**Kick-off: slim autonomous mobile robot with pallet carrier**

Warehouse integrators want a low robot that drives under a load, lifts it and takes it away without a driver. They order from our catalogue and fit it into running sites. We need the base robot and a removable carrier for one pallet. Pallets are loaded and picked where they stand on the carrier.

What it must do:

- Carry 1,500 kg. The load's centre may lie 50 mm off the middle each way and 1 m above the floor.
- Without the carrier, pass under loads with 200 mm of clear height and through 850 mm gaps.
- Lift by at least 140 mm within 15 s.
- With the carrier and a pallet on, turn on the spot in a 2.1 m aisle.
- Drive at 1.5 m/s fully laden on smooth, level concrete, and stop from that within 2 m.
- Use goods lifts rated at 2,000 kg, with its load on.
- Work 14 h on a charge, then charge itself at a 48 V dock. A typical shift is a quarter driving at 1 m/s, half of that laden.
- Work from -25 to +40 °C, cold stores included.
- If power fails, hold the load, and let one person lower it by hand.

The carrier takes the EUR pallet to EN 13698-1: 1,200 x 800 x 144 mm, with fork openings of 227.5 x 100 mm. The robot must meet ISO 3691-4 for driverless trucks.

We plan for 300 a year. This is a mid-priced product: buyers compare quotes, but downtime costs them more than the purchase.

We build handling equipment, mostly from steel plate and bought drives. Two limits apply. There is no budget for hard tooling for large covers, and our one large milling machine should see each frame only once.

Please come back with a layout, the load cases and a verdict on each target.

---

**What the load asks of a 200 mm gap**

I budget 290 kg for robot, carrier and pallet. Laden, that makes 1,790 kg, or 17.6 kN on the floor. The lift raises the payload and about 110 kg of deck, carrier and pallet: 15.8 kN. Under 200 mm, height is scarcer than mass, so the structure is steel.

**Wheels that turn in the aisle and keep their grip**

1. *Drive wheels at mid-length.* With the drive axle 390 mm aft, the carrier's nose would sweep a 2.3 m circle. At the middle, the carrier's tail corner is farthest out, at 0.93 m, so the circle is 1.87 m. Four twin-wheel casters carry the ends.

2. *Rockers instead of springs.* Braking 1,790 kg at 1.0 m/s² with a friction of 0.6 needs 3.0 kN on the drive wheels. Springs that strong would lift the empty robot, which weighs 2.6 kN. So each drive wheel shares a rocker with a rear caster, and its grip grows with the load. The pivot lies 245 mm behind the wheel and 141 mm ahead of the caster's swivel. The drive wheels get 390/635 x 141/386 = 22% of a centred load, enough for 0.22 x 0.6 x 9.81 = 1.3 m/s². With a tall load 50 mm forward, braking leaves them about 18%, or 1.1 m/s². Ramps are set to 1.0, which is too close on an assumed friction: grip is to be measured before release, and the ramps lowered if it falls short. At 0.8 the robot still stops in 1.4 m plus response time.

3. *Pivots far aft.* A load centre 50 mm aft is still 195 mm ahead of the pivots. At 1.0 m/s² it could stand 195 x 9.81 = 1.9 m above them before the nose lifts.

4. *Wheel drive.* A 3.2 N m servo and an 18:1 wheel gearbox give 54 N m, or 1,440 N from both wheels. Rolling at 2% takes 350 N. The 150 mm wheels reach 1.7 m/s at 217 rpm. The gearbox sits inside the wheel, and its own tapered roller bearings carry the wheel load.

**Lifting from almost flat**

5. *Push links.* An upright screw with 140 mm of travel and a 62 mm nut needs 202 mm, more than the whole gap. A scissor driven at its foot starts at 1.7° here and would need 15.8/0.0303 = 520 kN. Four 260 mm links start at 17° and need 15.8/0.31 = 51 kN, shared by two crossheads that move apart. Two flat scissor pairs remain, only to guide the deck.

6. *One motor, two screws.* Each 25 x 5 ball screw has a right-hand and a left-hand half, so the thrusts of a centred load cancel within it. Each nut pushes 12.8 kN. A screw needs 2 x 12,750 x 0.005/(2π x 0.9) = 23 N m, and three equal gears ask 45 N m of the gearbox. A servo of the same type with 25:1 gives about 75 N m. Backwards, the load puts about 1.5 N m on the motor, whose brake holds 4.

7. *Weight on rollers, guidance on rails.* Track rollers beside the links carry the weight on hard strips, close to the frame's spines. Profile rails take side load and yaw. The crosshead is a 65 x 50 mm bar of 42CrMo4. Its bores leave 23 mm of height, which sees 176 MPa with the load off centre. I estimate 300 MPa in the 7 mm left over the centre bore, so that spot is strain-gauged on the first unit.

**A frame around the motors**

8. *Plate frame.* Two 8 mm spines stand on a 5 mm floor, joined by 10 mm cross walls. Over each wheel motor the spine narrows to a 31 mm band, so a doubler makes it 16 mm thick there. The parked deck rests on four polyamide pads, each with about 620 mm² on its spine: 15.8 kN/(4 x 620 mm²) = 6.4 MPa.

**The carrier and its fingers**

9. *Rails in the fork openings.* Hollow sections of 120 x 60 x 3 stand 120 mm high in the 100 mm openings, so the pallet clears the carrier plate by 20 mm. Eight M10 screws and two dowels hold the carrier to the deck.

10. *A nose that parks over the cap.* The steel of the nose box stays about 29 mm ahead of the cap and 27 mm ahead of its lamp strips. ISO 13854 asks 25 mm for fingers; steel sides that end 5 mm further back would leave only 22. The gap is still to be measured on a formed cap with the deck pushed back. The box's sides over the cap are 1 mm rubber, which folds as the deck comes down. Parked, the box shades the front scanner, so with the carrier on the robot travels only with its deck 90 mm up or more.

**Energy, sensing and cables**

11. *Two 48 V, 23 Ah packs* hold 2,208 Wh. The shift averages 0.75 x 65 + 0.25 x 365 = 140 W, which gives 15.8 h.

12. *Scanners at opposite corners.* Each sees one end and one flank through the slot under the caps.

13. *Drives on a tray over the screws.* Motor leads stay short, and the trunk runs down the middle on tie bridges. One cable loops up to the deck, for the load sensor.

**How 300 a year are made**

- Carrier: laser-cut plate, bent sheet and sawn hollow section, welded.
- Frame and deck: laser-cut plate with tabs and slots at 0.2 mm play, so that the parts locate each other for welding. Strip and rail seats are milled in one set-up after welding.
- Covers: laser-cut and bent sheet.
- Caps: 3 mm PC-ABS, vacuum-formed and routed. They need 3° of draft and no hard tool.
- Bearing blocks: milled aluminium, with all three bearing seats bored in one set-up.
- Axles, pins and the jackshaft: turned. Gears: hobbed and case-hardened.
- Gear guard: PA12, sintered from powder.
- Tyres: thermoplastic polyurethane, moulded onto grooved hubs in a small mould.
- Bought: servos, gearboxes, screws, rails, bearings, casters, packs, drives, safety controller, scanners, cameras and computer.

**Assembly**

1. Weld the frame, mill its seats and coat it.
2. Fit axles, pivot blocks, strips and rails.
3. Build the whole lift drive on the bench, lower it in and bolt it through the spines.
4. Push the cross shaft, which braces the rockers' axles, through the pivot blocks. Slide on the rockers with their motors and wheels, then fit the casters.
5. Fit packs, bay electronics, tray, harnesses and caps.
6. Pin the raised deck from the sides, close the covers and bolt on the carrier.

**Service**

- Side panels come off under the lowered deck, and the packs slide out sideways off blind-mate plugs.
- A 6 mm hexagon key in the rear bay winds the lift, slipping the brake. The full stroke takes about 700 turns, so a cordless driver suits it. It needs a ball-ended bit, tilted over the end shell.

**Check against the brief**

| Target | Verdict |
|---|---|
| 1,500 kg, 50 mm off, 1 m up | Missed on the casters' margin; the crosshead's stress is to be tested. The strength of frame, rocker axles, deck and carrier under the off-centre load isn't shown yet and is to be worked out. The front casters are tight: 6.6 kN when braking, against 6.9. Floor shocks ask more, so they need a higher rating, which may cost bay room |
| 200 mm height | Met: 178 over the deck's dowels |
| 850 mm gap | Met: 764 over screw heads |
| Lift 140 mm in 15 s | 160 mm, met; about 12 s, to be tested laden |
| 2.1 m aisle | Met: 1.87 m |
| 1.5 m/s | 1.7 at the servo's top speed, but not shown on a low pack: 1.5 needs 3,440 motor rpm, above the rated 3,000. The servo's torque there is to be checked at the pack's lowest voltage; if it is too small, the gearbox must be about 15:1 |
| Stop within 2 m | 1.1 m plus response time; to be tested with a tall load |
| 2,000 kg goods lift | Mass met on the budget: 1,790 kg, to be weighed; crossing the lift's sill missed with steps over 3 mm, else to be tested |
| 14 h | Met without heating: 15.8 h with new packs. Missed once they hold less than 14 x 140 = 1,960 Wh, 89% of new; they must be replaced by then, or be larger from the start. Missed in cold stores: two 45 W heaters running throughout cut it to about 9.6 h. Will the buyer let robots there recharge mid-shift? If not, packs of 14 x 230 = 3,220 Wh, plus what cold and ageing take, need room |
| Self-charging at 48 V | Contacts under the nose; to be tested |
| -25 to +40 °C | To be tested |
| Hold and hand lowering | Hold met by calculation; hand lowering missed until the drive can be reached with the covers on, then to be tested |
| EUR pallet | Missed with common 100 mm forks: only forks less than 91 mm wide fit, and 80 mm ones have 11 mm of play, to be tried |
| ISO 3691-4 | To be assessed |
| No hard tooling for covers, one frame milling | Met |
| Mid price | Not costed |

Still open:

- The 75 mm casters suit floor steps of 3 mm at most. EN 81-20 lets lifts stop 10 mm off; can the buyer have them held to 3 mm while the robot rolls on, with bridged sills? If not, the robot needs larger casters.
- The rockers turn six supports into four, so the frame's twist must take up the rest of an uneven floor. What that adds to one front caster is to be worked out before stronger ones are chosen.
- The rails leave only 91 mm of each fork opening on their outer side, so a full pallet needs narrow forks. Does the buyer have them? Otherwise the rails must be narrower or stand further in, and so must the stops and backstop, which reach almost as far out.

Not accepted, and to be changed before release:

- Hand winding starts with removing the rear cap and bay cover. If the deck is down with the carrier on, the carrier comes off first. Removing covers puts hands under a raised load, so the drive must be reachable from behind the carrier, covers on; the route is to be worked out.

**To do next**

The model below doesn't yet have a hand drive within reach, stronger casters or larger packs for cold stores.

1. Hold its release for hand drive, casters, the missing strength sums, the check of the servo's torque, and the measured grip and finger gap.
2. Get the buyer's answers on lift sills, fork widths and cold-store charging.

design.py (build123d, millimetres) builds the pieces and their assembly, and ends with product, the parts list, where each made piece names the folder of its shop programs. Its other words: bodies: what moves as one, the first standing still; joins: how the copies of a body hold; joints: a tree, each at 0 in the pose drawn; stops: copies that meet at the end of a range; loops: pins that close a linkage; couples: gears, screws, belts and cables; followers: pushed along until they touch; rolls: how it runs on the floor; order: each copy with the way it comes from, and how far; show: about six seconds of the product at work; along: threaded on before the wire is fixed; limbs: a latch, tab or flap that bends as part of its piece; carries: the load of its use; yearly: how many are made in a year; spec: the ratings, loads, sizes and flows of such a product; drives: what moves each axis; tools: tool points with their payload; harnesses: wires and cables with their ends, holds and runs, cut to length. Part 1 of 5:

FILE: design.py
"""Slimline autonomous mobile robot, 1500 kg, with its pallet carrier. The nose points to -y; left is +x."""
import functools
from math import acos, asin, atan2, copysign, cos, degrees, hypot, pi, radians, sin, sqrt, tan

from build123d import *


# Skin
HALF_LENGTH, HALF_WIDTH, HEIGHT = 675, 380, 170
NOSE_KNEE, NOSE_ANGLE, NOSE_R, CORNER_R = 160, 20, 500, 90
CLEARANCE, BODY_TOP, COVER_TOP, COVER_X, COVER_EDGE = 25, 100, 142, 338, 235
PANEL_T, BUMPER_T = 2, 3
PANEL_TOP = 123.5  # the side panel passes under the lowered deck's skirt
CAMERA_Z, CAMERA_BACK, CAMERA_PITCH = 70, 645, 45
BUTTON_ALONG, BUTTON_Z, BUTTON_HOLE = 125, 66, 22.3  # IEC 60947-5 panel hole
KEY_ALONG, START_ALONG = 108, 148
CAP_Z, CAP_BACK, CAP_WALL, CAP_DRAFT, CAP_EDGE_R, CAP_CORNER_R = 120, 483, 3, 3, 9, 16
CAP_DIP, CAP_DIP_X, CAP_CREST, CAP_CREST_X, CAP_SLOPE = 159, 166, 167, 182, 6
CAP_NOTCH_W, CAP_NOTCH_H, CAP_GAP_X, CAP_GAP_TOP, CAP_SAW_D, CAP_SAW_Y = 14, 22, 274, 147, 40, 7
LENS_X, LENS_W, LENS_T, LENS_KNEE_Y, LENS_ANGLE, LENS_LEG = 205, 26, 2, 622, 30, 150
LIGHT_SLOT_W, LIGHT_SLOT, LIGHT_PORT_Z, LIGHT_PORT_H, LIGHT_PORT_DEPTH, BOND_LINE = 10, (25, 135), 137, 22, 30, 0.3

# Frame
FLOOR_T, SPINE_T, WALL_T, PAD_T = 5, 8, 10, 12
FLOOR_TOP = CLEARANCE + FLOOR_T
WELL_Y, SPINE_X, SPINE_CROWN = 470, 192.5, 162
MOTOR_ARCH = [(-50, FLOOR_TOP), (-50, 131, 10), (50, 131, 10), (50, FLOOR_TOP)]
BAY_Y, SPINE_OUT, FRAME_TOP = WELL_Y + WALL_T, SPINE_X + SPINE_T, COVER_TOP - PANEL_T
PARTITION_Y = (-300, -78)
TAB_L, TAB_PLAY, TAB_SHORT, SEAT_TAB_L = 20, 0.2, 0.5, 40
SPINE_TABS, WALL_TABS, DECK_TABS = (-430, -110, 110, 430), (222, 352), (-240, 240)
PAN_X, PAN_Y = (66, 240), 58
PANEL_SCREW_Z, COVER_SCREW_Z = 55, 130
PANEL_SCREW_Y = [y - WALL_T / 2 for y in (-WELL_Y, *PARTITION_Y, BAY_Y)]
LID_POSTS = [(-365, -490), (365, -490), (-235, -633), (235, -633)]
CAP_PLATE_T, CAP_SCREW_X, CAP_SCREW_Z = 5, (-195, -117, 117, 195), 108
CAP_POSTS = [(x, y) for x in (-135, 135) for y in (-520, -635)]
CORNER_POST_X, CORNER_POST_Y = 305, (-508, -596)
CORNER_POSTS = [(s * CORNER_POST_X, y) for s in (1, -1) for y in CORNER_POST_Y]
CAP_PROPS = [(287, -524), (-360, -545), (135, -650), (-135, -650)]  # the first two shade nothing of the path, the others 1.2 and 0.6 degrees
REST_Y, REST_L, REST_W, REST_PITCH, REST_SEAT, REST_REBATE = 423, 84, 16, 56, 14, 13
REST_PADS = [(s * (SPINE_X + SPINE_T / 2), e * REST_Y) for e in (-1, 1) for s in (1, -1)]

# Running gear
WHEEL_D, WHEEL_W, TRACK, CASTER_X, CASTER_Y, REAR_CASTER_Y = 150, 60, 600, 294, 390, 386
WHEEL_X, AXLE_Z = TRACK / 2, WHEEL_D / 2
CASTER_D, CASTER_W, CASTER_H, CASTER_TRAIL, CASTER_SWING = 75, 32, 100, 32, 80  # for floors with steps to 3
CASTER_PLATE, CASTER_PLATE_T, CASTER_PITCH = (80, 100), 5, (60, 80)
# The pivots lie so far aft that the wheels' peak torque can't lift the nose under a tall load that stands 100 aft.
PIVOT_Y, PIVOT_Z, PIVOT_D, PIVOT_PLAY, PIVOT_BUSH_D, ROCK, REAR_SWING = 245, 101, 35, 0.05, 39, 1.5, 84  # the wheel travels 6.4 each way
CROSS_SHAFT_Y, PIVOT_BLOCK_L, PIVOT_BLOCK_H, PIVOT_BLOCK_T = 130, 170, 55, 35
PIVOT_BLOCK_OUT = SPINE_OUT + PIVOT_BLOCK_T
ROCKER_X, ROCKER_T, ROCKER_FORK_Y, BOSS_X, BOSS_L, BOSS_D = 256, 12, 280, PIVOT_BLOCK_OUT + 2.2, 76, 55
ROCKER_PAD_T, PRONG_H = 20, 12  # the rear caster's seat overhangs the rocker's fork
ROCKER_PAD_TOP = CASTER_H + ROCKER_PAD_T
BUFFER_D, BUFFER_H, BUFFER_STUD, BUFFER_X, BUFFER_Y, JAW_T, JAW_TOP = 20, 10, 5.5, 213, 440, 20, 152
HUB_D, HUB_WALL, HUB_WEB, HUB_CIRCLE, HUB_PILOT, HUB_GROOVES = 134, 10, 8, 50, 32, (-15, 15)
GROOVE_W, GROOVE_DEPTH = 6, 1.5
BOX_FLANGE_T, BOX_CIRCLE, HUB_X = 6, 94, WHEEL_X - WHEEL_W / 2
MOTOR_FRAME, MOTOR_SPIGOT, MOTOR_CIRCLE, MOTOR_SHAFT, MOTOR_KEY = 80, 70, 90, 19, 17.5  # 80 servo flange
STATOR_L, BRAKE_L, ENCODER_L, ADAPTER_L, LEAD_BOX_TOP = 96, 26, 24, 28, 54
WHEEL_BOX = dict(d=80, length=63, flange=64, reach=4, ratio=18)
LIFT_BOX = dict(d=80, length=77, spigot=60, circle=70, screw=6, shaft=20, reach=40, key_at=28, ratio=25)
WHEEL_MOTOR_X = 224
WHEEL_BOX_X = WHEEL_MOTOR_X + ADAPTER_L + WHEEL_BOX["length"]
HUB_SEAT_X, MOTOR_END_X = WHEEL_BOX_X + WHEEL_BOX["reach"], WHEEL_MOTOR_X - STATOR_L - BRAKE_L - ENCODER_L
ROCKER_END_X = BOSS_X + BOSS_L + 2.3
KEYS = {17: (5, 28, 3, 2.3), 19: (6, 22, 3.5, 2.8), 20: (6, 22, 3.5, 2.8)}  # DIN 6885, by shaft: width, length, depth in the shaft and in the hub

# Lift
STROKE, LIFT, RIDE = 160, 135, 90  # with the carrier on, the deck rides at RIDE or higher, where its nose clears caps and scan plane
LINK_L, LINK_T, LINK_EYE_R, LINK_Y, LINK_TOP_Z = 260, 20, 21, 445, 143
PIN_D, PIN_PLAY, PIN_HOLE, PIN_BUSH_D, CLEVIS, RAIL_X, RAIL_T = 25, 0.02, 25.2, 28, 24.4, 160, 8
LINK_X = RAIL_X - CLEVIS / 2
ROLLER_D, ROLLER_W, STRIP_W, STRIP_T, TRACK_SEAT_T, STRIP_SCREW_Y = 52, 18, 24, 5, 5, (163, 364)  # NA2205
TRUNNION_X, ROLLER_PLATE_T = RAIL_X + ROLLER_W + 0.1, 4
GUIDE_X, GUIDE_Y, GUIDE_L, GUIDE_W, GUIDE_PITCH, GUIDE_SINK, GUIDE_FIT = 110, 52, 320, 15, 60, 5.3, 0.6  # profile rail of size 15, ISO 12090
GUIDE_SEAT_W, GUIDE_SEAT_T, GUIDE_BED = 30, 6.5, 4
GUIDE_SCREWS = [(0, GUIDE_Y + y) for y in range(10, GUIDE_L, GUIDE_PITCH)]
RUNNER_W, RUNNER_L, RUNNER_H, RUNNER_PITCH, RUNNER_AT = 34, 61.4, 24, 26, (-19, 87)  # its blocks, from the crosshead's inner face
RUNNER_TOP, RUNNER_GRIP, OUTRIGGER_W, OUTRIGGER_T, OUTRIGGER_L = FLOOR_TOP + GUIDE_BED + RUNNER_H, 16.5, 45, 20, 108
SCREW_Z, PINION_Z, SCREW_D, LEAD = FLOOR_TOP + TRACK_SEAT_T + STRIP_T + ROLLER_D / 2, 77, 25, 5
MODULE, TEETH, GEAR_W, GEAR_HUB, GEAR_HUB_D, GEAR_NOSE_D, BACKLASH = 2, 30, 20, 12, 30, 24, 0.12
SCREW_X = sqrt((MODULE * TEETH) ** 2 - (PINION_Z - SCREW_Z) ** 2)
CROSSHEAD_L, CROSSHEAD_W, CROSSHEAD_H, CROSSHEAD_LOW = 272, 50, 65, 26
NUT_D, NUT_FLANGE_T, NUT_FLANGE_D, NUT_L, NUT_CIRCLE, NUT_FLOAT, NUT_PIN_L = 40, 10, 62, 62, 51, 2, 10.2  # DIN 69051 ball nut
BLOCK_Y, BLOCK_T, BLOCK_TOP, BLOCK_LIP, BLOCK_SCREW_Z, SHIM_T = 373, 30, 120, 6.2, (47, 71), 0.5
BLOCK_X, END_STOP_X, END_STOP_Z = SPINE_X - SHIM_T, 120, 74
RELIEF_W, RELIEF_L, RELIEF_DEPTH, RELIEF_Z, RELIEF_R = 28, 35, 8, 68, 9
JOURNAL_D, BEARING_D, BEARING_W, RETAINER_T = 17, 40, 12, 10  # 7203 and 6203
SHOULDER_Y, BLOCK_OUT = BLOCK_Y + BLOCK_LIP, BLOCK_Y + BLOCK_T
RETAINER_Y = SHOULDER_Y + 2 * BEARING_W  # the bearings stand proud of the block, so that the retainer clamps them
SHAFTS = [(SCREW_X, SCREW_Z), (-SCREW_X, SCREW_Z), (0, PINION_Z)]
RETAINER_SCREWS = [(s * x, z) for s in (1, -1) for x, z in ((26, 40), (38, 104), (103, 66))]
MOUNT_Y, MOUNT_T, MOUNT_SCREW_X = -141, 12, 32
COUPLING_Y, COUPLING_D, COUPLING_L, COUPLING_HUB = -157.5, 38, 60, 24
GEAR_CASE_L, GEAR_CASE_EAR, GEAR_CASE_SCREWS = 37, 4, [(88, 100), (-88, 100)]
MOUNT_SCREWS = [(s * MOUNT_SCREW_X, MOUNT_Y - MOUNT_T / 2) for s in (1, -1)]
LIFT_MOTOR_Y = MOUNT_Y + LIFT_BOX["length"] + ADAPTER_L
JACKSHAFT_Y, JACKSHAFT_D, JACK_SEAT = COUPLING_Y - COUPLING_L + COUPLING_HUB - 0.5, 22, 28
JACK_KEY, GEAR_KEY_Y, TOP_PIN_GRIP = 12.5, RETAINER_Y + 15, CLEVIS + 2 * RAIL_T + 0.5
LIFT_MOTOR_END, HAND_KEY, HAND_SOCKET, HAND_HEAD, HAND_Y = LIFT_MOTOR_Y + STATOR_L + BRAKE_L + ENCODER_L, 6, 9, 6, 462
HAND_PLAY, HAND_PILOT, KEEPER_T, KEEPER_SCREWS = 0.12, (6.1, 12), 3, RETAINER_SCREWS[1::3]
ARM_L, ARM_T, ARM_Y, ARM_LOW_Z, ARM_HIGH_Z, SLIDER_D, SLIDER_L = 660, 10, -330, 130, 150, 16, 25
ARM_PIN_D, ARM_PIN_HEAD, ARM_PIN_KEY, ARM_THREAD, ARM_BUSH_D, ARM_GAP = 20, 28, 8, 16, 23, 1.5
ARM_END_PLAY = 1  # takes up the thickness tolerance of the arms' rolled plate, EN 10029 class A
ARM_PIN_GRIP, OVERRUN = ARM_T + ARM_GAP + ARM_END_PLAY, 6
CIRCLIPS = {17: (16.2, 22, 1), 25: (23.9, 31, 1.2)}  # DIN 471, by shaft: groove, outside, thickness

# Deck and carrier; heights as lowered
DECK_T, DECK_X, DECK_Y, DECK_FOLD_X, DECK_FOLD_Y, DECK_FOLD = 4, 378, 477, 215, 110, 6.5
SKIRT_T, SKIRT_Z, WEB_X, WEB_Z = 3, 125, 212, 90
DECK_UNDER = HEIGHT - DECK_T
MODULE_SCREWS = [(x, y) for x in (-105, 105) for y in (-410, 0, 240, 410)]
MODULE_DOWELS = [(-105, -270), (105, 360)]
WELD_NUT_COLLAR = 12.5  # DIN 929 M10
CARRIER_T, CARRIER_X, CARRIER_TAIL = 5, 210, 910
CARRIER_TOP = HEIGHT + CARRIER_T
BEAM_W, BEAM_H, BEAM_WALL, BEAM_L, BEAM_X, BEAM_Y = 60, 120, 3, 530, 179, (-570, 210)
STOP_T, STOP_Y, STOP_IN, STOP_OUT, STOP_H, REAR_STOP_Y, REAR_STOP_H, FOOT_T = 4, -742, 86, 205, 150, 905, 215, 8
STOP_SLOT_X, BEAM_HOLE_Y, BEAM_HOLE_D = 108, 70, 14
BACKSTOP_Y, BACKSTOP_H, BACKSTOP_W = 600, 138, 60  # keeps the pallet's middle over or ahead of the drive wheels
REAR_BEAM_L = REAR_STOP_Y - STOP_T - FOOT_T - BEAM_Y[1]  # the beams run through to the rear stop
FRONT_BOLTS, REAR_BOLT_Z = [(115, -716), (115, -690)], (-35, 35)
REAR_BOLTS = [(s * BEAM_X, BEAM_H / 2 + z) for s in (1, -1) for z in REAR_BOLT_Z]
TAIL_Y, TAIL_Z = 700, 115
GUARD_T, GUARD_X, GUARD_FACE_X, GUARD_Y, GUARD_KNEE_Y, GUARD_BACK, GUARD_Z, GUARD_H = 3, 213, 152, -756, -699, -481, 82, 95
GUARD_EDGE, GUARD_BAND = -686, 16  # the steel edge parks 27 ahead of the lamp strips, for fingers
CURTAIN_T, CURTAIN_SCREWS = 1, [(y, HEIGHT + 10) for y in (-666, -581, -496)]
NOSE_PANEL_W, NOSE_PANEL_SCREW_Z = 240, 158
PALLET_Y = -10

PRESS, CLINCH_HOLE = 0.04, 5.4  # interference of press fits in steel; hole for an M4 clinch nut

# Fasteners: pitch (fine for M16), clearance hole, cap head diameter, key
METRIC = {3: (0.5, 3.4, 5.5, 2.5), 4: (0.7, 4.5, 7, 3), 5: (0.8, 5.5, 8.5, 4), 6: (1, 6.6, 10, 5), 8: (1.25, 9, 13, 6), 10: (1.5, 11, 16, 8), 16: (1.5, 17.5, 24, 14)}

LINK_ANGLE = degrees(asin((LINK_TOP_Z + LIFT - SCREW_Z) / LINK_L))
CROSSHEAD_Y = LINK_Y - LINK_L * cos(radians(LINK_ANGLE))
ARM_ANGLE = degrees(asin((ARM_HIGH_Z + LIFT - ARM_LOW_Z) / ARM_L))
SLIDER_Y = ARM_Y + ARM_L * cos(radians(ARM_ANGLE))

# Electrics
CAMERA_W, CAMERA_H, CAMERA_EYES = 90, 25, (-32, -11, 18, 33)
MUSHROOM_D, STOP_COLLAR, BUTTON_BODY, BUTTON_TRAVEL = 40, 8, 38, 4
CONTACT_X, CONTACT_Y, CONTACT_L, CONTACT_W, CONTACT_T, INSULATOR_T, STUD_PITCH = 150, -625, 70, 30, 2, 3, 44
SCANNER, SCANNER_W, SCANNER_H, SCANNER_PITCH, SCANNER_HOLE = (336, -535), 80, 88, 44, 66  # at opposite corners, each sees one end and one flank
CABLE_WAY_X, CABLE_WAY_Y, CABLE_WAY_Z, PACK_WAY_X, PACK_WAY_Z, GROMMET_D = 95, 525, 75, 170, 76, 26
PACK_PLUG, PACK_PLUG_Z, PACK_PLUG_PITCH, PACK_PLUG_BACK, PACK_TIE_Y = (12, 40), 103, 54, 22, (-275, -350, -425)
TRAY_X, TRAY_NOTCH_X, TRAY_SCREW_X, TONGUE_X, TONGUE_Y, TIE_Y, HOOD_Y, HOOD_H = 124, 70, 108, 88, 445, 425, 335, 30
TRAY_TOP, CONTACT_Z = BLOCK_TOP + PANEL_T, CLEARANCE - INSULATOR_T - CONTACT_T
BOARD_T, BOARD_POST, LAMP_POST, FOOT_H = 1.6, 8, 8, 3
LOAD_SENSOR, SENSOR_PITCH, SENSOR_H, DECK_CLIP, TRAY_CLIP = (0, 405), 28, 10.5, (-15, 450), (-55, 368)
CLIP_POST, CLIP_REACH, CLIP_H, CLIP_T, LOOP_D, TIE_REACH, TIE_H, LUG_T = 20, 8, 3.5, 2.5, 3.5, 12, 7, 1
LIMIT_SWITCHES, LIMIT_Z, AERIAL = [(-25, -362), (-6, 173)], SCREW_Z + CROSSHEAD_H - CROSSHEAD_LOW + 2, (-88, 516)

# Boards: width, length, holes, middle in the front bay
POWER_BOARD = dict(size=(170, 104), feet=[(-80, -47), (80, -47), (80, 47), (-80, 47), (-56, -8), (7, 20)], at=(127, -554),
                   fuses=[(-42, 2), (-42, -18), (-34, -40), (-28, 20), (-60, 20)], terminals=[(62, 12), (42, -10)])
CONTROL_BOARD = dict(size=(130, 90), feet=[(-60, -40), (60, -40), (60, 40), (-60, 40), (20, 8)], at=(-170, -555))
LAMP_BOARD = dict(size=(150, 16), feet=[(-56, 0), (70, 0)], along=70)
TERMINAL_H, LAMP_MODULE = 3, (22, 10, 22)

# Bought units: width, length and height; feet; sockets as (plug, x, end face, z)
PLUGS = {"XT60": (16, 8.6, 8), "MR60": (19.4, 8.4, 8), "RJ45": (14, 13.4, 13), "USB-A": (16.4, 8.4, 12), "USB-C": (12.4, 7, 6.5), "SMA": (8.4, 8.4, 4),
         **{f"Micro-Fit 2x{n}": (3 * n + 1.3, 7.3, 6) for n in range(2, 10)}}
SERVO_DRIVE = dict(size=(70, 100, 26), screw=4, feet=[(-30, -25), (30, -25), (30, 25), (-30, 25)], at=[(83, -255), (-83, -255), (66, 275)],
                   sockets={"loop": ("XT60", -24, 1, 13), "feedback": ("Micro-Fit 2x4", -1, 1, 13), "motor": ("MR60", 23, 1, 13),
                            "supply": ("XT60", 12, -1, 13), "bus": ("Micro-Fit 2x3", -12, -1, 13)})
SAFETY_UNIT = {**SERVO_DRIVE, "at": [(-83, 255)], "sockets": {"main": ("Micro-Fit 2x9", 19, -1, 13), "front scanner": ("Micro-Fit 2x4", -7, -1, 13),
                                                              "rear scanner": ("Micro-Fit 2x4", 23, 1, 13), "load": ("Micro-Fit 2x2", -12, 1, 13)}}
PACK = dict(size=(173, 208, 93), step=(44, 66), pins=(-70, 70), pin_z=30, feet=[(79, -96), (79, 96)], at=[(289, -194), (-289, -194)])
PACK_Y = PACK["at"][0][1]
CHOPPER = dict(size=(56, 100, 50), screw=4, feet=[(-23, -45), (23, -45), (23, 45), (-23, 45)], at=[(135, 436)], sockets={"bus": ("XT60", 0, 1, 30)})
CONVERTER = dict(size=(66, 64, 42), screw=4, feet=[(-28, 0), (28, 0)], at=[(-318, -555)], sockets={"power": ("Micro-Fit 2x3", 14, 1, 14)})
COMPUTER = dict(size=(130, 90, 48), screw=4, feet=[(-60, -25), (60, -25), (60, 20), (-60, 20)], at=[(-185, 563)],
                sockets={"power": ("Micro-Fit 2x2", 58, 1, 12), "aerial": ("SMA", 44, 1, 14), "front scanner": ("RJ45", 22, 1, 32), "front camera": ("USB-A", 14, 1, 12),
                         "rear scanner": ("RJ45", -16, 1, 32), "rear camera": ("USB-A", -52, 1, 32)})
HEATER = dict(size=(70, 28, 28), screw=4, feet=[(-30, 0), (30, 0)], at=[(-45, -607)], post=10, sockets={})
CONTACTOR = dict(size=(40, 66, 45), screw=4, feet=[(0, -27), (0, 27)], at=[(259, -552)], poles=[(0, 10), (0, -10)])

# Fixing points
CAMERA_FEET = [(s * 68, -659) for s in (1, -1)]
CONTACT_STUDS = [(s * (CONTACT_X + e * STUD_PITCH / 2), CONTACT_Y) for s in (1, -1) for e in (-1, 1)]
TRAY_SCREWS = [(s * TRAY_SCREW_X, e * (BLOCK_Y + BLOCK_T / 2)) for s in (1, -1) for e in (1, -1)] + MOUNT_SCREWS
HOOD_POSTS = [(s * 111, y) for s in (1, -1) for y in (-325, 80, 325)]
BAY_TIES, NOSE_TIE = [(-120, -494), (-8, -494), (120, -489), (235, -489)], (0, -636.5)
DRAINS = [(-215, -620), (20, -612), (285, -605)]
CAP_TIES = [(s * 105, -560) for s in (1, -1)]
MAIN_TIES = [(0, -TIE_Y), (0, -300), (0, -175), (-25, -50), (-36, 75), (-30, 215), (-15, 320), (0, TIE_Y)]
SUPPLY_TIES, LOOP_TIES = [(75, -TIE_Y), (-50, -TIE_Y), (50, TIE_Y)], [(59, -75), (59, 60)]
BUS_TIES, LIMIT_TIES = [(50, -TIE_Y), (-75, -TIE_Y), (75, TIE_Y)], [(-25, -TIE_Y), (25, TIE_Y), (14, 300)]

UP = (Align.CENTER, Align.CENTER, Align.MIN)
DOWN = (Align.CENTER, Align.CENTER, Align.MAX)


# Sketches and features that many pieces share

def outline(corners):
    """A polygon; a corner (x, y, r) is rounded."""
    with BuildSketch() as sketch:
        Polygon(*[c[:2] for c in corners], align=None)
        for x, y, r in [c for c in corners if len(c) == 3]:
            fillet(sketch.vertices().sort_by_distance((x, y, 0))[0], r)
    return sketch.sketch


def symmetric(half):
    """The corners of an outline from those of its +x half."""
    return [*half, *[(-c[0], *c[1:]) for c in reversed(half)]]


def bent_section(path, t):
    """The section of a sheet that lies left of path, bent at a radius of one thickness."""
    points = [Vector(*p) for p in path]
    normals = [Vector(0, 0, 1).cross(b - a).normalized() for a, b in zip(points, points[1:])]
    near, far = [path[0]], [tuple(points[0] + normals[0] * t)[:2]]
    for point, before, after in zip(points[1:], normals, normals[1:]):
        turns_left = before.cross(after).Z > 0
        across = point + (before + after) * (t / (1 + before.dot(after)))
        near.append((point.X, point.Y, 2 * t if turns_left else t))
        far.append((across.X, across.Y, t if turns_left else 2 * t))
    return outline([*near, path[-1], tuple(points[-1] + normals[-1] * t)[:2], *reversed(far)])


def fold(plane, start, end, angle, t, r):
    """Adds a bend on the left of the edge start-end of a flat on plane, and gives the flange's plane: x along the edge, y outward."""
    a, b = plane.from_local_coords(start), plane.from_local_coords(end)
    way, up = (b - a).normalized(), plane.z_dir
    centre = a + up * (t + r if angle > 0 else -r)
    edge_face = Face(Wire.make_polygon([a, b, b + up * t, a + up * t]))
    revolve(edge_face, Axis(centre, way if angle > 0 else -way), abs(angle))
    turn = Axis((0, 0, 0), way)
    return Plane(centre + (a - centre).rotate(turn, angle), way, up.rotate(turn, angle))


def flat(plane, corners, t, mode=Mode.ADD):
    """Extrudes an outline from plane by t."""
    extrude(plane * outline(corners), t, dir=plane.z_dir, mode=mode)


def turned(profile):
    """Revolves a half section of (radius, z) about z."""
    revolve(Plane.XZ * outline(profile), Axis.Z)


def holes(plane, points, d, depth):
    """Holes that go down from plane."""
    with Locations(*[plane.location * Pos(*p) for p in points]):
        Cylinder(d / 2, depth, align=DOWN, mode=Mode.SUBTRACT)


def blind_holes(plane, points, d, depth, core, core_depth):
    """Holes of d, drilled on at core to a 118 degree point."""
    holes(plane, points, d, depth)
    holes(plane, points, core, core_depth)
    with Locations(*[plane.location * Pos(*p, -core_depth) for p in points]):
        Cone(0, core / 2, core / 2 / tan(radians(59)), align=DOWN, mode=Mode.SUBTRACT)


def tapped_holes(plane, points, d, depth):
    pitch = METRIC[d][0]
    blind_holes(plane, points, d, depth, round(d - pitch, 1), depth + 3 * pitch)


def bolt_circle(d, count, start=0):
    return [(d / 2 * cos(radians(start + 360 * k / count)), d / 2 * sin(radians(start + 360 * k / count))) for k in range(count)]


def corners_of(width, length, x=0, y=0):
    return [(x + i * width / 2, y + j * length / 2) for i, j in ((-1, -1), (1, -1), (1, 1), (-1, 1))]


def window(x0, y0, x1, y1, r):
    return [(x0, y0, r), (x1, y0, r), (x1, y1, r), (x0, y1, r)]


def nose(inset):
    """The +x half of the bowed nose in plan."""
    knee = NOSE_KNEE - inset * tan(radians(NOSE_ANGLE / 2))
    x, y = HALF_WIDTH - inset, inset - HALF_LENGTH
    return [(knee, y, NOSE_R - inset), (x, y + (x - knee) * tan(radians(NOSE_ANGLE)), CORNER_R - inset)]


def facet(side, reach=BUTTON_ALONG):
    """The plane of a button on the nose's slanted face."""
    a = radians(NOSE_ANGLE)
    origin = (side * (NOSE_KNEE + reach * cos(a)), reach * sin(a) - HALF_LENGTH, BUTTON_Z)
    return Plane(origin, (0, 0, 1), (side * sin(a), -cos(a), 0))


def tabs(plane, places, edge, reach, t, length=TAB_L):
    """Tabs on a level edge of a flat; they end just short of the far side of a plate that is reach thick."""
    reach -= copysign(TAB_SHORT, reach)
    for u in places:
        flat(plane, corners_of(length, abs(reach), u, edge + reach / 2), t)


def tab_slots(plane, points, width, length, depth):
    """Slots for tabs, with their corners relieved."""
    with BuildSketch(plane) as slots:
        with Locations(*points):
            Rectangle(width + TAB_PLAY, length + TAB_PLAY)
            with GridLocations(width + TAB_PLAY, length + TAB_PLAY, 2, 2):
                Circle(1)
    extrude(slots.sketch, -depth, mode=Mode.SUBTRACT)


def under_side_panel():
    """The edge of a cross wall that carries the side panel and its cover."""
    side, step, ledge = HALF_WIDTH - PANEL_T, COVER_X - PANEL_T, BODY_TOP - PANEL_T - 1
    return [(side, FLOOR_TOP), (side, ledge, 5), (step, ledge, 3), (step, FRAME_TOP, 3)]


def slider_slot(z):
    """The track of a scissor's sliding end; it is longer than the lift's stroke needs."""
    near, far = (ARM_Y + sqrt(ARM_L ** 2 - (ARM_HIGH_Z - ARM_LOW_Z + lift) ** 2) for lift in (STROKE + OVERRUN, 0))
    with BuildSketch() as sketch:
        SlotCenterPoint(((near + far) / 2, z), (far + 1, z), SLIDER_D + 0.4)
    return sketch.sketch


def key_seat(shaft_d, z):
    """A DIN 6885 seat on the +x side of a shaft along z."""
    width, length, depth, _ = KEYS[shaft_d]
    with BuildSketch(Plane((shaft_d / 2 - depth, 0, z), (0, 0, 1), (1, 0, 0))) as seat:
        SlotOverall(length, width)
    extrude(seat.sketch, depth, mode=Mode.SUBTRACT)


def keyway(bore_d):
    """A DIN 6885 keyway through a hub along z."""
    Box(bore_d / 2 + KEYS[bore_d][3], KEYS[bore_d][0], 200, align=(Align.MIN, Align.CENTER, Align.CENTER), mode=Mode.SUBTRACT)


def hex_socket(z, key, depth):
    with BuildSketch(Plane.XY.offset(z)) as socket:
        RegularPolygon(key / 2, 6, major_radius=False)
    extrude(socket.sketch, -depth, mode=Mode.SUBTRACT)


def other_hand(piece):
    with BuildPart() as part:
        mirror(piece, Plane.YZ)
    return part.part


# Skin

def make_bumper(*switches):
    with BuildPart() as part:
        base = Plane.XY.offset(FLOOR_TOP)
        height = BODY_TOP - PANEL_T - FLOOR_TOP
        flat(base, symmetric([*nose(0), (HALF_WIDTH, -BAY_Y)]), height)
        flat(base, symmetric([*nose(BUMPER_T), (HALF_WIDTH - BUMPER_T, -BAY_Y)]), height, Mode.SUBTRACT)
        flat(Plane.XZ.offset(HALF_LENGTH - BUMPER_T), symmetric([(52, CAMERA_Z - 19, 6), (64, CAMERA_Z + 20, 4)]), BUMPER_T, Mode.SUBTRACT)
        for plane in (facet(-1), *switches):
            holes(plane.offset(1), [(0, 0)], BUTTON_HOLE, BUMPER_T + 2)
    return part.part


def make_front_bumper():
    return make_bumper()


def make_rear_bumper():
    return make_bumper(facet(1, START_ALONG), facet(1, KEY_ALONG))  # start button and key switch


def make_end_lid():
    with BuildPart() as part:
        cable_way = [(CABLE_WAY_X, -BAY_Y - 0.5), (CABLE_WAY_X, -CABLE_WAY_Y, 10)]
        flat(Plane.XY.offset(BODY_TOP - PANEL_T), symmetric([*nose(0), (HALF_WIDTH, -BAY_Y - 0.5), *cable_way]), PANEL_T)
        top = Plane.XY.offset(BODY_TOP)
        holes(top, [SCANNER], SCANNER_HOLE, PANEL_T)
        holes(top, LID_POSTS + CAP_PROPS, 6, PANEL_T)
    return part.part


@functools.cache
def make_left_side_panel():
    with BuildPart() as part:
        path = [(HALF_WIDTH, FLOOR_TOP + 0.5), (HALF_WIDTH, BODY_TOP), (COVER_X, BODY_TOP), (COVER_X, PANEL_TOP)]
        extrude(Plane.XZ * bent_section(path, PANEL_T), BAY_Y - 0.5, both=True)
        side = Plane.YZ.offset(HALF_WIDTH)
        holes(side, [(y, PANEL_SCREW_Z) for y in PANEL_SCREW_Y], 5, PANEL_T)
        with BuildSketch(side):
            with Locations((-208, 80)):
                SlotOverall(86, 8)
            with Locations((-115, 55), (235, 62)):
                SlotOverall(40, 4, rotation=90)
            with Locations((-160, 55)):
                SlotOverall(40, 2, rotation=90)
        extrude(amount=-PANEL_T, mode=Mode.SUBTRACT)
    return part.part


def make_right_side_panel():
    return other_hand(make_left_side_panel())


@functools.cache
def make_left_side_cover():
    with BuildPart() as part:
        path = [(COVER_X, PANEL_TOP + 0.5), (COVER_X, COVER_TOP), (COVER_EDGE, COVER_TOP)]
        extrude(Plane.XZ * bent_section(path, PANEL_T), BAY_Y - 0.5, both=True)
        flat(Plane.XY.offset(COVER_TOP), window(HUB_X - 5, -56, HALF_WIDTH, 56, 6), -7, Mode.SUBTRACT)
        holes(Plane.YZ.offset(COVER_X), [(y, COVER_SCREW_Z) for y in PANEL_SCREW_Y], 5, PANEL_T)
    return part.part


def make_right_side_cover():
    return other_hand(make_left_side_cover())


def cap_height(x):
    return CAP_CREST - (x - CAP_CREST_X) * tan(radians(CAP_SLOPE))


@functools.cache
def cap_body(inset, below=0):
    """The cap as a solid, inset from its outer face and carried on below its rim."""
    with BuildPart() as part:
        side = inset / cos(radians(CAP_DRAFT)) - below * tan(radians(CAP_DRAFT))
        rim = outline(symmetric([*nose(side), (HALF_WIDTH - side, -CAP_BACK - side, CAP_CORNER_R - side)]))
        extrude(Plane.XY.offset(CAP_Z - below) * rim, HEIGHT - CAP_Z + below, taper=CAP_DRAFT)
        with BuildSketch(Plane.XZ):
            add(outline(symmetric([(400, 0), (400, cap_height(400)), (CAP_CREST_X, CAP_CREST, 16), (CAP_DIP_X, CAP_DIP, 16)])))
            if inset:
                offset(amount=-inset)
        extrude(amount=HALF_LENGTH + 10, mode=Mode.INTERSECT)
        walls = part.faces().filter_by(lambda f: abs(f.normal_at().Z) < 0.1)
        roof = part.faces().filter_by(lambda f: f.normal_at().Z > 0.5)
        fillet([e for e in roof.edges() if any(e.is_same(w) for w in walls.edges())], CAP_EDGE_R - inset)
    return part.part


def lens_leg(distance, side=1):
    """A point in plan on the slanted leg of a lamp strip."""
    return side * (LENS_X + distance * cos(radians(LENS_ANGLE))), distance * sin(radians(LENS_ANGLE)) - LENS_KNEE_Y


def make_cap():
    with BuildPart() as part:
        add(cap_body(0))
        add(cap_body(CAP_WALL, 1), mode=Mode.SUBTRACT)
        with BuildSketch(Plane((0, CAP_SAW_Y - CAP_BACK, CAP_GAP_TOP))):
            SlotOverall(2 * CAP_GAP_X, CAP_SAW_D)
        extrude(amount=CAP_Z - CAP_GAP_TOP - 1, mode=Mode.SUBTRACT)
        flat(Plane.XZ.offset(HALF_LENGTH - 7), window(-CAP_NOTCH_W / 2, CAP_Z - 20, CAP_NOTCH_W / 2, CAP_Z + CAP_NOTCH_H, 4), 8, Mode.SUBTRACT)
        with BuildSketch(Plane.XY.offset(CAP_Z + 15)):  # light slots under the lenses
            for side in (1, -1):
                SlotCenterPoint(lens_leg(sum(LIGHT_SLOT) / 2, side), lens_leg(LIGHT_SLOT[1], side), LIGHT_SLOT_W)
        extrude(amount=40, mode=Mode.SUBTRACT)
        with BuildSketch(Plane.XZ.offset(HALF_LENGTH)):  # light ports behind the lenses' upright legs
            with Locations((LENS_X, LIGHT_PORT_Z), (-LENS_X, LIGHT_PORT_Z)):
                RectangleRounded(CAP_NOTCH_W, LIGHT_PORT_H, 4)
        extrude(amount=-LIGHT_PORT_DEPTH, mode=Mode.SUBTRACT)
    return part.part


def lens_foot():
    """Where a lamp strip meets the cap's rim, and the bow of the nose there."""
    bow = asin((LENS_X - NOSE_KNEE) / NOSE_R + tan(radians(NOSE_ANGLE / 2)))
    return Vector(LENS_X, NOSE_R * (1 - cos(bow)) - HALF_LENGTH, CAP_Z), bow


@functools.cache
def make_left_lens():
    """A lamp strip, bent hot over the cap's brow."""
    slope, draft = radians(CAP_SLOPE), radians(CAP_DRAFT)
    roof = Plane((LENS_X, 0, cap_height(LENS_X)), (cos(slope), 0, -sin(slope)), (sin(slope), 0, cos(slope))).offset(BOND_LINE)
    rim, bow = lens_foot()
    face = Vector(sin(bow) * cos(draft), -cos(bow) * cos(draft), sin(draft))
    half = LENS_W / 2

    def brow(u):
        centre = roof.from_local_coords((u, 0, -CAP_EDGE_R))
        return u, (BOND_LINE / 2 - CAP_EDGE_R - face.dot(centre - rim)) / face.Y

    leg, across = Vector(1, 0).rotate(Axis.Z, LENS_ANGLE), Vector(0, 10).rotate(Axis.Z, LENS_ANGLE)
    tip = Vector(0, -LENS_KNEE_Y) + leg * LENS_LEG
    mitre = half * leg.Y / leg.X - across.length / leg.X
    with BuildPart() as part:
        flat(roof, [brow(-half), brow(half), (half, mitre - LENS_KNEE_Y, 3), (*tuple(tip - across)[:2], 4), (*tuple(tip + across)[:2], 4), (-half, -mitre - LENS_KNEE_Y, 10)], LENS_T)
        front = fold(roof, brow(half), brow(-half), -face.get_angle(roof.z_dir), LENS_T, CAP_EDGE_R)
        width = (Vector(brow(half)) - Vector(brow(-half))).length
        fall = (face * face.Z - Vector(0, 0, 1)).normalized()
        tops = [front.from_local_coords((u, 0)) for u in (width, 0)]
        flat(front, [(0, 0), (width, 0), *[tuple(front.to_local_coords(p + fall * ((CAP_Z - p.Z) / fall.Z)))[:2] for p in tops]], LENS_T)
    return part.part


def make_right_lens():
    return other_hand(make_left_lens())


def make_status_window():
    with BuildPart() as part:
        flat(Plane.XY, window(-18, 0, 18, 24, 2), LENS_T)
    return part.part


# Deck

def make_deck_plate():
    with BuildPart() as part:
        under = Plane.XY.offset(DECK_UNDER)
        flat(under, symmetric([(DECK_FOLD_X, -DECK_Y), (DECK_X, -DECK_FOLD_Y), (DECK_X, DECK_FOLD_Y), (DECK_FOLD_X, DECK_Y)]), DECK_T)
        for i, j in corners_of(2, 2):
            start, end = [(i * DECK_FOLD_X, j * DECK_Y), (i * DECK_X, j * DECK_FOLD_Y)][::int(i * j)]
            wing = fold(under, start, end, -DECK_FOLD, DECK_T, DECK_T)
            tip = wing.to_local_coords(Vector(i * (DECK_X + 1), j * DECK_Y, deck_edge_height(DECK_Y)))
            flat(wing, [(0, 0), (hypot(DECK_X - DECK_FOLD_X, DECK_Y - DECK_FOLD_Y), 0), (tip.X, tip.Y, 3)], DECK_T)
        top = Plane.XY.offset(HEIGHT)
        holes(top, MODULE_SCREWS, WELD_NUT_COLLAR, DECK_T)
        for x, t in ((RAIL_IN, RAIL_T), (RAIL_X, RAIL_T), (WEB_X, DECK_T)):
            tab_slots(top, symmetric([(x + t / 2, y) for y in DECK_TABS]), t, TAB_L, DECK_T)
        holes(top, MODULE_DOWELS, 10 - PRESS, DECK_T)
        holes(top, [LOAD_SENSOR], 14, DECK_T)
        holes(top, plan(SENSOR_FEET), 3, DECK_T)
        holes(top, plan(CLIPS[1:]), 4, DECK_T)
    return part.part


def deck_edge_height(y):
    """The underside of the deck's folded corner along its side."""
    slant = atan2(DECK_X - DECK_FOLD_X, DECK_Y - DECK_FOLD_Y)
    return DECK_UNDER - (y - DECK_FOLD_Y) * sin(slant) * tan(radians(DECK_FOLD))


def make_deck_skirt():
    with BuildPart() as part:
        end = DECK_Y - 2
        flat(Plane.YZ, symmetric([(end, SKIRT_Z, 3), (end, deck_edge_height(end)), (DECK_FOLD_Y, DECK_UNDER)]), SKIRT_T)
    return part.part


def make_deck_web():
    with BuildPart() as part:
        front, back, arch = 2 - WELL_Y, 285, 133  # it passes over packs, motors and pivots
        flat(Plane.YZ, [(front, WEB_Z, 3), (-345, WEB_Z, 5), (-320, arch, 8), (back, arch, 8), (back, DECK_UNDER), (front, DECK_UNDER)], DECK_T)
        tabs(Plane.YZ, DECK_TABS, DECK_UNDER, DECK_T, DECK_T)
        holes(Plane.YZ.offset(DECK_T), [(-LINK_Y, LINK_TOP_Z)], PIN_D + 8, DECK_T)  # the top pin's way in
    return part.part


# Pallet carrier

def make_carrier_plate():
    with BuildPart() as part:
        top = Plane.XY.offset(CARRIER_TOP)
        slant = atan2(GUARD_KNEE_Y - GUARD_Y, GUARD_X - GUARD_FACE_X)
        cheek = [(GUARD_FACE_X - GUARD_T * tan(slant / 2), GUARD_Y + GUARD_T, 5), (CARRIER_X, GUARD_KNEE_Y + GUARD_T * tan(pi / 4 - slant / 2), 5)]
        flat(top, symmetric([*cheek, (CARRIER_X, CARRIER_TAIL, 5)]), -CARRIER_T)
        for y0, y1 in ((-370, -50), (50, 370), (500, 860)):
            flat(top, window(-75, y0, 75, y1, 30), -CARRIER_T, Mode.SUBTRACT)
        holes(top, MODULE_SCREWS + symmetric(FRONT_BOLTS), 11, CARRIER_T)
        holes(top, MODULE_DOWELS, 10.4, CARRIER_T)
        holes(top, [LOAD_SENSOR], 20, CARRIER_T)
    return part.part


def make_carrier_tail():
    with BuildPart() as part:
        x, y = CARRIER_X - 4, CARRIER_TAIL - 4
        extrude(Plane.XY.offset(TAIL_Z) * bent_section([(x, TAIL_Y), (x, y), (-x, y), (-x, TAIL_Y)], GUARD_T), HEIGHT - TAIL_Z)
    return part.part


def make_beam(length):
    """EN 10219 hollow section, 120 x 60 x 3."""
    with BuildPart() as part:
        with BuildSketch(Plane.XZ):
            RectangleRounded(BEAM_W, BEAM_H, 2 * BEAM_WALL)
            RectangleRounded(BEAM_W - 2 * BEAM_WALL, BEAM_H - 2 * BEAM_WALL, BEAM_WALL, mode=Mode.SUBTRACT)
        extrude(amount=-length)
    return part.part


def make_rear_beam():
    return make_beam(REAR_BEAM_L)


def make_front_beam():
    with BuildPart() as part:
        add(make_beam(BEAM_L))
        holes(Plane.YZ.offset(BEAM_W / 2), [(BEAM_HOLE_Y, 0)], BEAM_HOLE_D, BEAM_W)
    return part.part


def make_beam_end_plate():
    """Shuts a rear beam, and takes the rear stop's screws."""
    with BuildPart() as part:
        with BuildSketch(Plane.XZ):
            RectangleRounded(BEAM_W - BEAM_WALL, BEAM_H - BEAM_WALL, 1.5 * BEAM_WALL)
        extrude(amount=-FOOT_T)
        holes(Plane.XZ, [(0, z) for z in REAR_BOLT_Z], 10, FOOT_T)
    return part.part


def make_beam_plug():
    with BuildPart() as part:
        with BuildSketch():
            RectangleRounded(BEAM_H - 1, BEAM_W, 2 * BEAM_WALL)
        extrude(amount=4)
        with BuildSketch():
            RectangleRounded(BEAM_H - 2 * BEAM_WALL, BEAM_W - 2 * BEAM_WALL, BEAM_WALL)
            RectangleRounded(BEAM_H - 10, BEAM_W - 10, 1, mode=Mode.SUBTRACT)
        extrude(amount=-14)
    return part.part


@functools.cache
def make_left_stop():
    with BuildPart() as part:
        face = Plane((0, STOP_Y + STOP_T, CARRIER_TOP), (1, 0, 0), (0, -1, 0))
        inner, foot, outer, cut = STOP_IN + 2 * STOP_T, GUARD_FACE_X - 5, STOP_OUT - 2 * STOP_T, 78
        flat(face, [(inner, 0), (foot, 0), (outer, cut), (outer, STOP_H), (inner, STOP_H)], STOP_T)
        cheek = fold(face, (inner, 0), (inner, STOP_H), -90, STOP_T, STOP_T)
        flat(cheek, [(0, 0), (STOP_H, 0), (STOP_H, 18, 3), (90, 24, 40), (25, 62, 8), (0, 62)], STOP_T)
        cheek = fold(face, (outer, STOP_H), (outer, cut), -90, STOP_T, STOP_T)
        flat(cheek, [(0, 0), (STOP_H - cut, 0), (STOP_H - 12, 62, 3), (STOP_H - 25, 62, 8), (STOP_H - 90, 24, 40), (0, 18, 3)], STOP_T)
        top, slant = Vector(outer, cut), Vector(foot - outer, -cut).normalized()
        corner = fold(face, tuple(top + slant * 8), tuple(top + slant * 84), -60, STOP_T, STOP_T)
        flat(corner, [(0, 0), (76, 0), (48, 58, 4), (0, 2)], STOP_T)
        with BuildSketch(face):
            with Locations((STOP_SLOT_X, STOP_H - 25)):
                SlotOverall(28, 6, rotation=90)
        extrude(amount=STOP_T, mode=Mode.SUBTRACT)
    return part.part


def make_right_stop():
    return other_hand(make_left_stop())


def make_front_foot():
    with BuildPart() as part:
        x, y = FRONT_BOLTS[0][0] - STOP_IN - STOP_T, STOP_Y + STOP_T
        top = Plane.XY.offset(FOOT_T)
        flat(top, window(-x, y, x, y + 66, 6), -FOOT_T)
        holes(top, [(0, y) for _, y in FRONT_BOLTS], 11, FOOT_T)
    return part.part


def make_rear_stop():
    with BuildPart() as part:
        face = Plane((0, REAR_STOP_Y, CARRIER_TOP), (1, 0, 0), (0, -1, 0))
        x, low = STOP_OUT - 2 * STOP_T, BEAM_H + 2
        flat(face, symmetric([(x - STOP_T, 0), (x - STOP_T, low, 2), (x, low), (x, REAR_STOP_H)]), STOP_T)
        for edge in (((-x, low), (-x, REAR_STOP_H)), ((x, REAR_STOP_H), (x, low))):
            flat(fold(face, *edge, 90, STOP_T, STOP_T), [(0, 0), (REAR_STOP_H - low, 0), (REAR_STOP_H - low, 18, 3), (0, 18, 3)], STOP_T)
        with BuildSketch(face):
            with Locations((-STOP_SLOT_X, 155), (STOP_SLOT_X, 155)):
                SlotOverall(28, 6, rotation=90)
        extrude(amount=STOP_T, mode=Mode.SUBTRACT)
        holes(face.offset(STOP_T), REAR_BOLTS, 11, STOP_T)
    return part.part


def make_backstop():
    """Takes the pallet's cross board and middle block; it is welded on and between the rear beams."""
    with BuildPart() as part:
        x = BEAM_X - BEAM_W / 2 - TAB_PLAY
        flat(Plane.XZ, symmetric([(x, BACKSTOP_H - BACKSTOP_W), (x, BEAM_H, 4), (STOP_OUT, BEAM_H), (STOP_OUT, BACKSTOP_H, 4)]), -FOOT_T)
    return part.part


def make_nose_guard():
    """The box under the carrier's nose, welded round the plate's edge. Over the cap its sides go on as bands."""
    with BuildPart() as part:
        path = symmetric([(-GUARD_X, GUARD_EDGE), (-GUARD_X, GUARD_KNEE_Y), (-GUARD_FACE_X, GUARD_Y)])
        extrude(Plane.XY.offset(GUARD_Z) * bent_section(path, GUARD_T), GUARD_H)
        for s in (1, -1):
            band = [(GUARD_EDGE, HEIGHT), (GUARD_BACK, HEIGHT, 2), (GUARD_BACK, HEIGHT + GUARD_BAND, 3), (GUARD_EDGE, HEIGHT + GUARD_BAND, 3)]
            flat(Plane.YZ.offset(s * GUARD_X), band, -s * GUARD_T)
        holes(Plane.XZ.offset(-GUARD_Y), symmetric([(STOP_SLOT_X, NOSE_PANEL_SCREW_Z)]), CLINCH_HOLE, GUARD_T)
        holes(Plane.YZ.offset(GUARD_X), CURTAIN_SCREWS, 4, 2 * GUARD_X)
    return part.part


def make_nose_side(bottom, t):
    with BuildPart() as part:
        flat(Plane.YZ.offset(-t / 2), window(GUARD_EDGE, bottom, GUARD_BACK, HEIGHT + GUARD_BAND, 3), t)
        holes(Plane.YZ.offset(t / 2), CURTAIN_SCREWS, 4.5, t)
    return part.part


def make_nose_curtain():
    """A side of the box, in rubber sheet: it folds outward onto the cap when the deck is parked."""
    return make_nose_side(GUARD_Z, CURTAIN_T)


def make_curtain_strip():
    return make_nose_side(HEIGHT + 4, PANEL_T)


def make_nose_panel():
    with BuildPart() as part:
        with BuildSketch(Plane.XZ):
            with Locations((0, GUARD_Z + GUARD_H / 2)):
                RectangleRounded(NOSE_PANEL_W, GUARD_H, 2)
            with Locations(*symmetric([(STOP_SLOT_X, NOSE_PANEL_SCREW_Z)])):
                SlotOverall(24, 4.5, rotation=90, mode=Mode.SUBTRACT)
        extrude(amount=GUARD_T)
    return part.part


def make_pallet():
    """EUR 1 pallet, EN 13698-1."""
    with BuildPart() as part:
        runners = ((-350, 100), (0, 145), (350, 100))
        rows = (-527.5, 0, 527.5)
        for x, width in runners:
            flat(Plane.XY, corners_of(width, 1200, x), 22)
            for y in rows:
                flat(Plane.XY.offset(22), corners_of(width, 145, x, y), 78)
        for y in rows:
            flat(Plane.XY.offset(100), corners_of(800, 145, 0, y), 22)
        for x, width in ((-327.5, 145), (-163.75, 100), (0, 145), (163.75, 100), (327.5, 145)):
            flat(Plane.XY.offset(122), corners_of(width, 1200, x), 22)
        flat(Plane.XY, symmetric([(375, -600), (400, -575), (400, 575), (375, 600)]), 144, Mode.INTERSECT)
    return part.part

# Frame

def make_floor():
    with BuildPart() as part:
        top = Plane.XY.offset(FLOOR_TOP)
        edge = HALF_WIDTH - 1
        front = [*nose(1), (edge, -70, 3), (PAN_X[1], -70, 8), (PAN_X[1], -50, 8), (MOTOR_END_X - 4, -50, 8)]
        flat(top, symmetric([*front, *[(c[0], -c[1], *c[2:]) for c in reversed(front)]]), -FLOOR_T)
        for x, y in plan(CASTERS):
            holes(top, [(x, y)], 2 * (REAR_SWING if y > 0 else CASTER_SWING), FLOOR_T)
            flat(top, corners_of(60, 80, copysign(edge, x), y), -FLOOR_T, Mode.SUBTRACT)
        tab_slots(top, symmetric([(SPINE_X + SPINE_T / 2, y) for y in SPINE_TABS]), SPINE_T, TAB_L, FLOOR_T)
        tab_slots(top, symmetric([(x, y) for x in WALL_TABS for y in PANEL_SCREW_Y]), TAB_L, WALL_T, FLOOR_T)
        for d, points in FLOOR_HOLES.items():
            holes(top, points, d, FLOOR_T)
    return part.part


def make_motor_pan():
    """Shuts the floor under a wheel motor, which sinks into it as the rocker swings."""
    with BuildPart() as part:
        flat(Plane.XY, window(PAN_X[0], -PAN_Y, PAN_X[1], PAN_Y, 8), -PANEL_T)
    return part.part


def make_spine():
    with BuildPart() as part:
        flat(Plane.YZ, [*MOTOR_ARCH, *symmetric([(WELL_Y, FLOOR_TOP), (WELL_Y, FRAME_TOP), (375, FRAME_TOP, 10), (355, 152, 10), (115, 152, 40), (85, SPINE_CROWN, 40)])], SPINE_T)
        tabs(Plane.YZ, SPINE_TABS, FLOOR_TOP, -FLOOR_T, SPINE_T)
        face = Plane.YZ.offset(SPINE_T)
        holes(face, [(CROSS_SHAFT_Y, PIVOT_Z), (PIVOT_Y, PIVOT_Z)], PIVOT_D, SPINE_T)
        holes(face, [(PACK_Y + y, FLOOR_TOP + PACK["pin_z"]) for y in PACK["pins"]], 10.5, SPINE_T)
        flat(face, [(*corner, 2) for corner in corners_of(PACK_PLUG[1] + 2, PACK_PLUG[0] + 2, PACK_Y, PACK_PLUG_Z)], -SPINE_T, Mode.SUBTRACT)
        holes(face, [(at.position.Y, PACK_PLUG_Z) for at in SPINE_FEET[0]], 4, SPINE_T)
        holes(face, symmetric([(BLOCK_Y + BLOCK_T / 2, z) for z in BLOCK_SCREW_Z]), 11, SPINE_T)
        holes(face, [(ARM_Y, ARM_LOW_Z)], ARM_BUSH_D, SPINE_T)
        extrude(face * slider_slot(ARM_LOW_Z), -SPINE_T, mode=Mode.SUBTRACT)
        tapped_holes(Plane.XY.offset(FRAME_TOP), [(SPINE_T / 2, e * REST_Y + s * REST_PITCH / 2) for e in (1, -1) for s in (1, -1)], 4, 10)
    return part.part


def make_spine_doubler():
    """Stiffens the spine where it arches over the wheel motor; it stands against floor, spine and partition."""
    with BuildPart() as part:
        flat(Plane.YZ, [*MOTOR_ARCH, *symmetric([(-PARTITION_Y[1], FLOOR_TOP), (-PARTITION_Y[1], SPINE_CROWN, 8)])], SPINE_T)
    return part.part


def cross_wall(inner_edge):
    """The +x end of a cross wall, with its tabs and the threads for side panel and cover. Gives its front face."""
    face = Plane.XZ.offset(WALL_T / 2)
    flat(face, [*under_side_panel(), *inner_edge], -WALL_T)
    tabs(face, WALL_TABS, FLOOR_TOP, -FLOOR_T, -WALL_T)
    tapped_holes(Plane.YZ.offset(COVER_X - PANEL_T), [(0, COVER_SCREW_Z)], 4, 10)
    tapped_holes(Plane.YZ.offset(HALF_WIDTH - PANEL_T), [(0, PANEL_SCREW_Z)], 4, 10)
    return face


def beside_front_caster(face):
    """The slot for the caster's seat."""
    tab_slots(face, [(CASTER_X, CASTER_H + PAD_T / 2)], SEAT_TAB_L, PAD_T, WALL_T)


def make_bulkhead(front=True):
    with BuildPart() as part:
        face = cross_wall([(230, FRAME_TOP, 5), (222, CAP_GAP_TOP, 5), (CABLE_WAY_X, CAP_GAP_TOP, 5), (CABLE_WAY_X, CABLE_WAY_Z, 15), (0, CABLE_WAY_Z), (0, FLOOR_TOP)])
        holes(face, [(x, CAP_SCREW_Z) for x in CAP_SCREW_X if x > 0], 5, WALL_T)
        if front:
            beside_front_caster(face)
            holes(face, [(PACK_WAY_X, PACK_WAY_Z)], GROMMET_D, WALL_T)
        else:
            flat(face, window(-14, PINION_Z - 14, 14, PINION_Z + 14, 8), -WALL_T, Mode.SUBTRACT)  # the key's way to the hand drive
        mirror(about=Plane.YZ)
    return part.part


def make_rear_bulkhead():
    return make_bulkhead(front=False)


def make_partition():
    with BuildPart() as part:
        beside_front_caster(cross_wall([(COVER_EDGE + 5, FRAME_TOP, 5), (WEB_X + 12, 120, 5), (SPINE_OUT, 120), (SPINE_OUT, FLOOR_TOP)]))
    return part.part


def make_front_pad():
    """About the caster's swivel axis."""
    with BuildPart() as part:
        top = Plane.XY.offset(PAD_T / 2)
        flat(top, window(WEB_X + 10 - CASTER_X, -CASTER_SWING, CASTER_PLATE[0] / 2, CASTER_SWING, 3), -PAD_T)
        for e in (1, -1):
            tabs(top, [0], e * CASTER_SWING, e * WALL_T, -PAD_T, SEAT_TAB_L)
        holes(top, corners_of(*CASTER_PITCH), 9, PAD_T)
    return part.part


def make_rocker_stop():
    """A jaw in the corner of spine and bulkhead, in which the buffers on the rocker's tail travel."""
    with BuildPart() as part:
        near, far = BUFFER_Y - BUFFER_D / 2, BUFFER_Y + BUFFER_D / 2
        gap = BUFFER_H + (far - PIVOT_Y) * sin(radians(ROCK))
        low, high = CASTER_H - gap, ROCKER_PAD_TOP + gap
        flat(Plane.YZ, [(far, FLOOR_TOP), (WELL_Y - 8, FLOOR_TOP), (WELL_Y, FLOOR_TOP + 8), (WELL_Y, JAW_TOP), (near, JAW_TOP, 5), (near, high),
                        (far + 6, high, 4), (far + 6, low, 4), (near, low), (near, low - 15, 5)], JAW_T)
    return part.part


def make_rest_pad():
    """Lies along the spine's edge, which it loads with 6 N/mm2 under the rated load."""
    with BuildPart() as part:
        height, screws = DECK_UNDER - FRAME_TOP, [(0, s * REST_PITCH / 2) for s in (1, -1)]
        Box(REST_W, REST_L, height, align=UP)
        holes(Plane.XY.offset(height), screws, 4.5, height)
        holes(Plane.XY.offset(height), screws, 8, height - REST_SEAT)
        flat(Plane.XY, corners_of(REST_W, REST_L, (SPINE_T + REST_W) / 2 - TAB_PLAY), REST_REBATE, Mode.SUBTRACT)  # clears the rocker stop
    return part.part


def make_cap_plate():
    """It lies on four props. Its screws are reached through the scan slit, so that the cap lifts off with the deck down."""
    with BuildPart() as part:
        under = Plane.XY.offset(CAP_Z)
        inset, back, root = CAP_WALL + 2, -CAP_BACK - CAP_WALL - 10, -BAY_Y - 2 * CAP_PLATE_T
        near, far = CABLE_WAY_X + 6, 215
        flat(under, symmetric([*nose(inset), (HALF_WIDTH - inset, back, 12), (far, back, 2), (far, root), (near, root), (near, -CABLE_WAY_Y, 10)]), CAP_PLATE_T)
        for start, end in ((near, far), (-far, -near)):
            tab = fold(under, (start, root), (end, root), -90, CAP_PLATE_T, CAP_PLATE_T)
            flat(tab, [(0, 0), (far - near, 0), (far - near, 14.5, 4), (0, 14.5, 4)], CAP_PLATE_T)
        holes(Plane.XZ.offset(BAY_Y + CAP_PLATE_T), [(x, CAP_SCREW_Z) for x in CAP_SCREW_X], 6, CAP_PLATE_T)
        top = under.offset(CAP_PLATE_T)
        holes(top, CAP_POSTS + CORNER_POSTS, 4.5, CAP_PLATE_T)
        holes(top, plan(LAMP_FEET[:4]), 4.2, CAP_PLATE_T)
        tie_slots(top, CAP_TIES, CAP_PLATE_T, 90)
    return part.part


def make_cap_post():
    with BuildPart() as part:
        height = CAP_DIP - CAP_WALL - CAP_Z - CAP_PLATE_T
        turned([(0, 0), (10, 0), (10, height - 1), (9, height), (0, height)])
        blind_holes(Plane.XY.offset(height), [(0, 0)], 2.8, 12, 2.8, 12)
    return part.part


def corner_post_height():
    return cap_height(CORNER_POST_X) - CAP_WALL / cos(radians(CAP_SLOPE)) - CAP_Z - CAP_PLATE_T


def make_corner_post():
    """Stands on the cap plate; its top falls toward +x with the cap's wing."""
    with BuildPart() as part:
        height = corner_post_height()
        Cylinder(10, height + 5, align=UP)
        split(bisect_by=Plane(Pos(0, 0, height) * Rot(0, CAP_SLOPE, 0)), keep=Keep.BOTTOM)
        blind_holes(Plane(FLIP), [(0, 0)], 2.8, 12, 2.8, 12)
    return part.part


def make_camera_bracket():
    with BuildPart() as part:
        path = [(-CAMERA_BACK - 24, FLOOR_TOP), (PANEL_T - CAMERA_BACK, FLOOR_TOP), (PANEL_T - CAMERA_BACK, BODY_TOP - 5)]
        extrude(Plane.YZ * bent_section(path, PANEL_T), 80, both=True)
        holes(Plane.XZ.offset(CAMERA_BACK), symmetric([(CAMERA_PITCH / 2, CAMERA_Z)]), 3.4, PANEL_T)
        holes(Plane.XY.offset(FLOOR_TOP + PANEL_T), CAMERA_FEET, 4.5, PANEL_T)
    return part.part
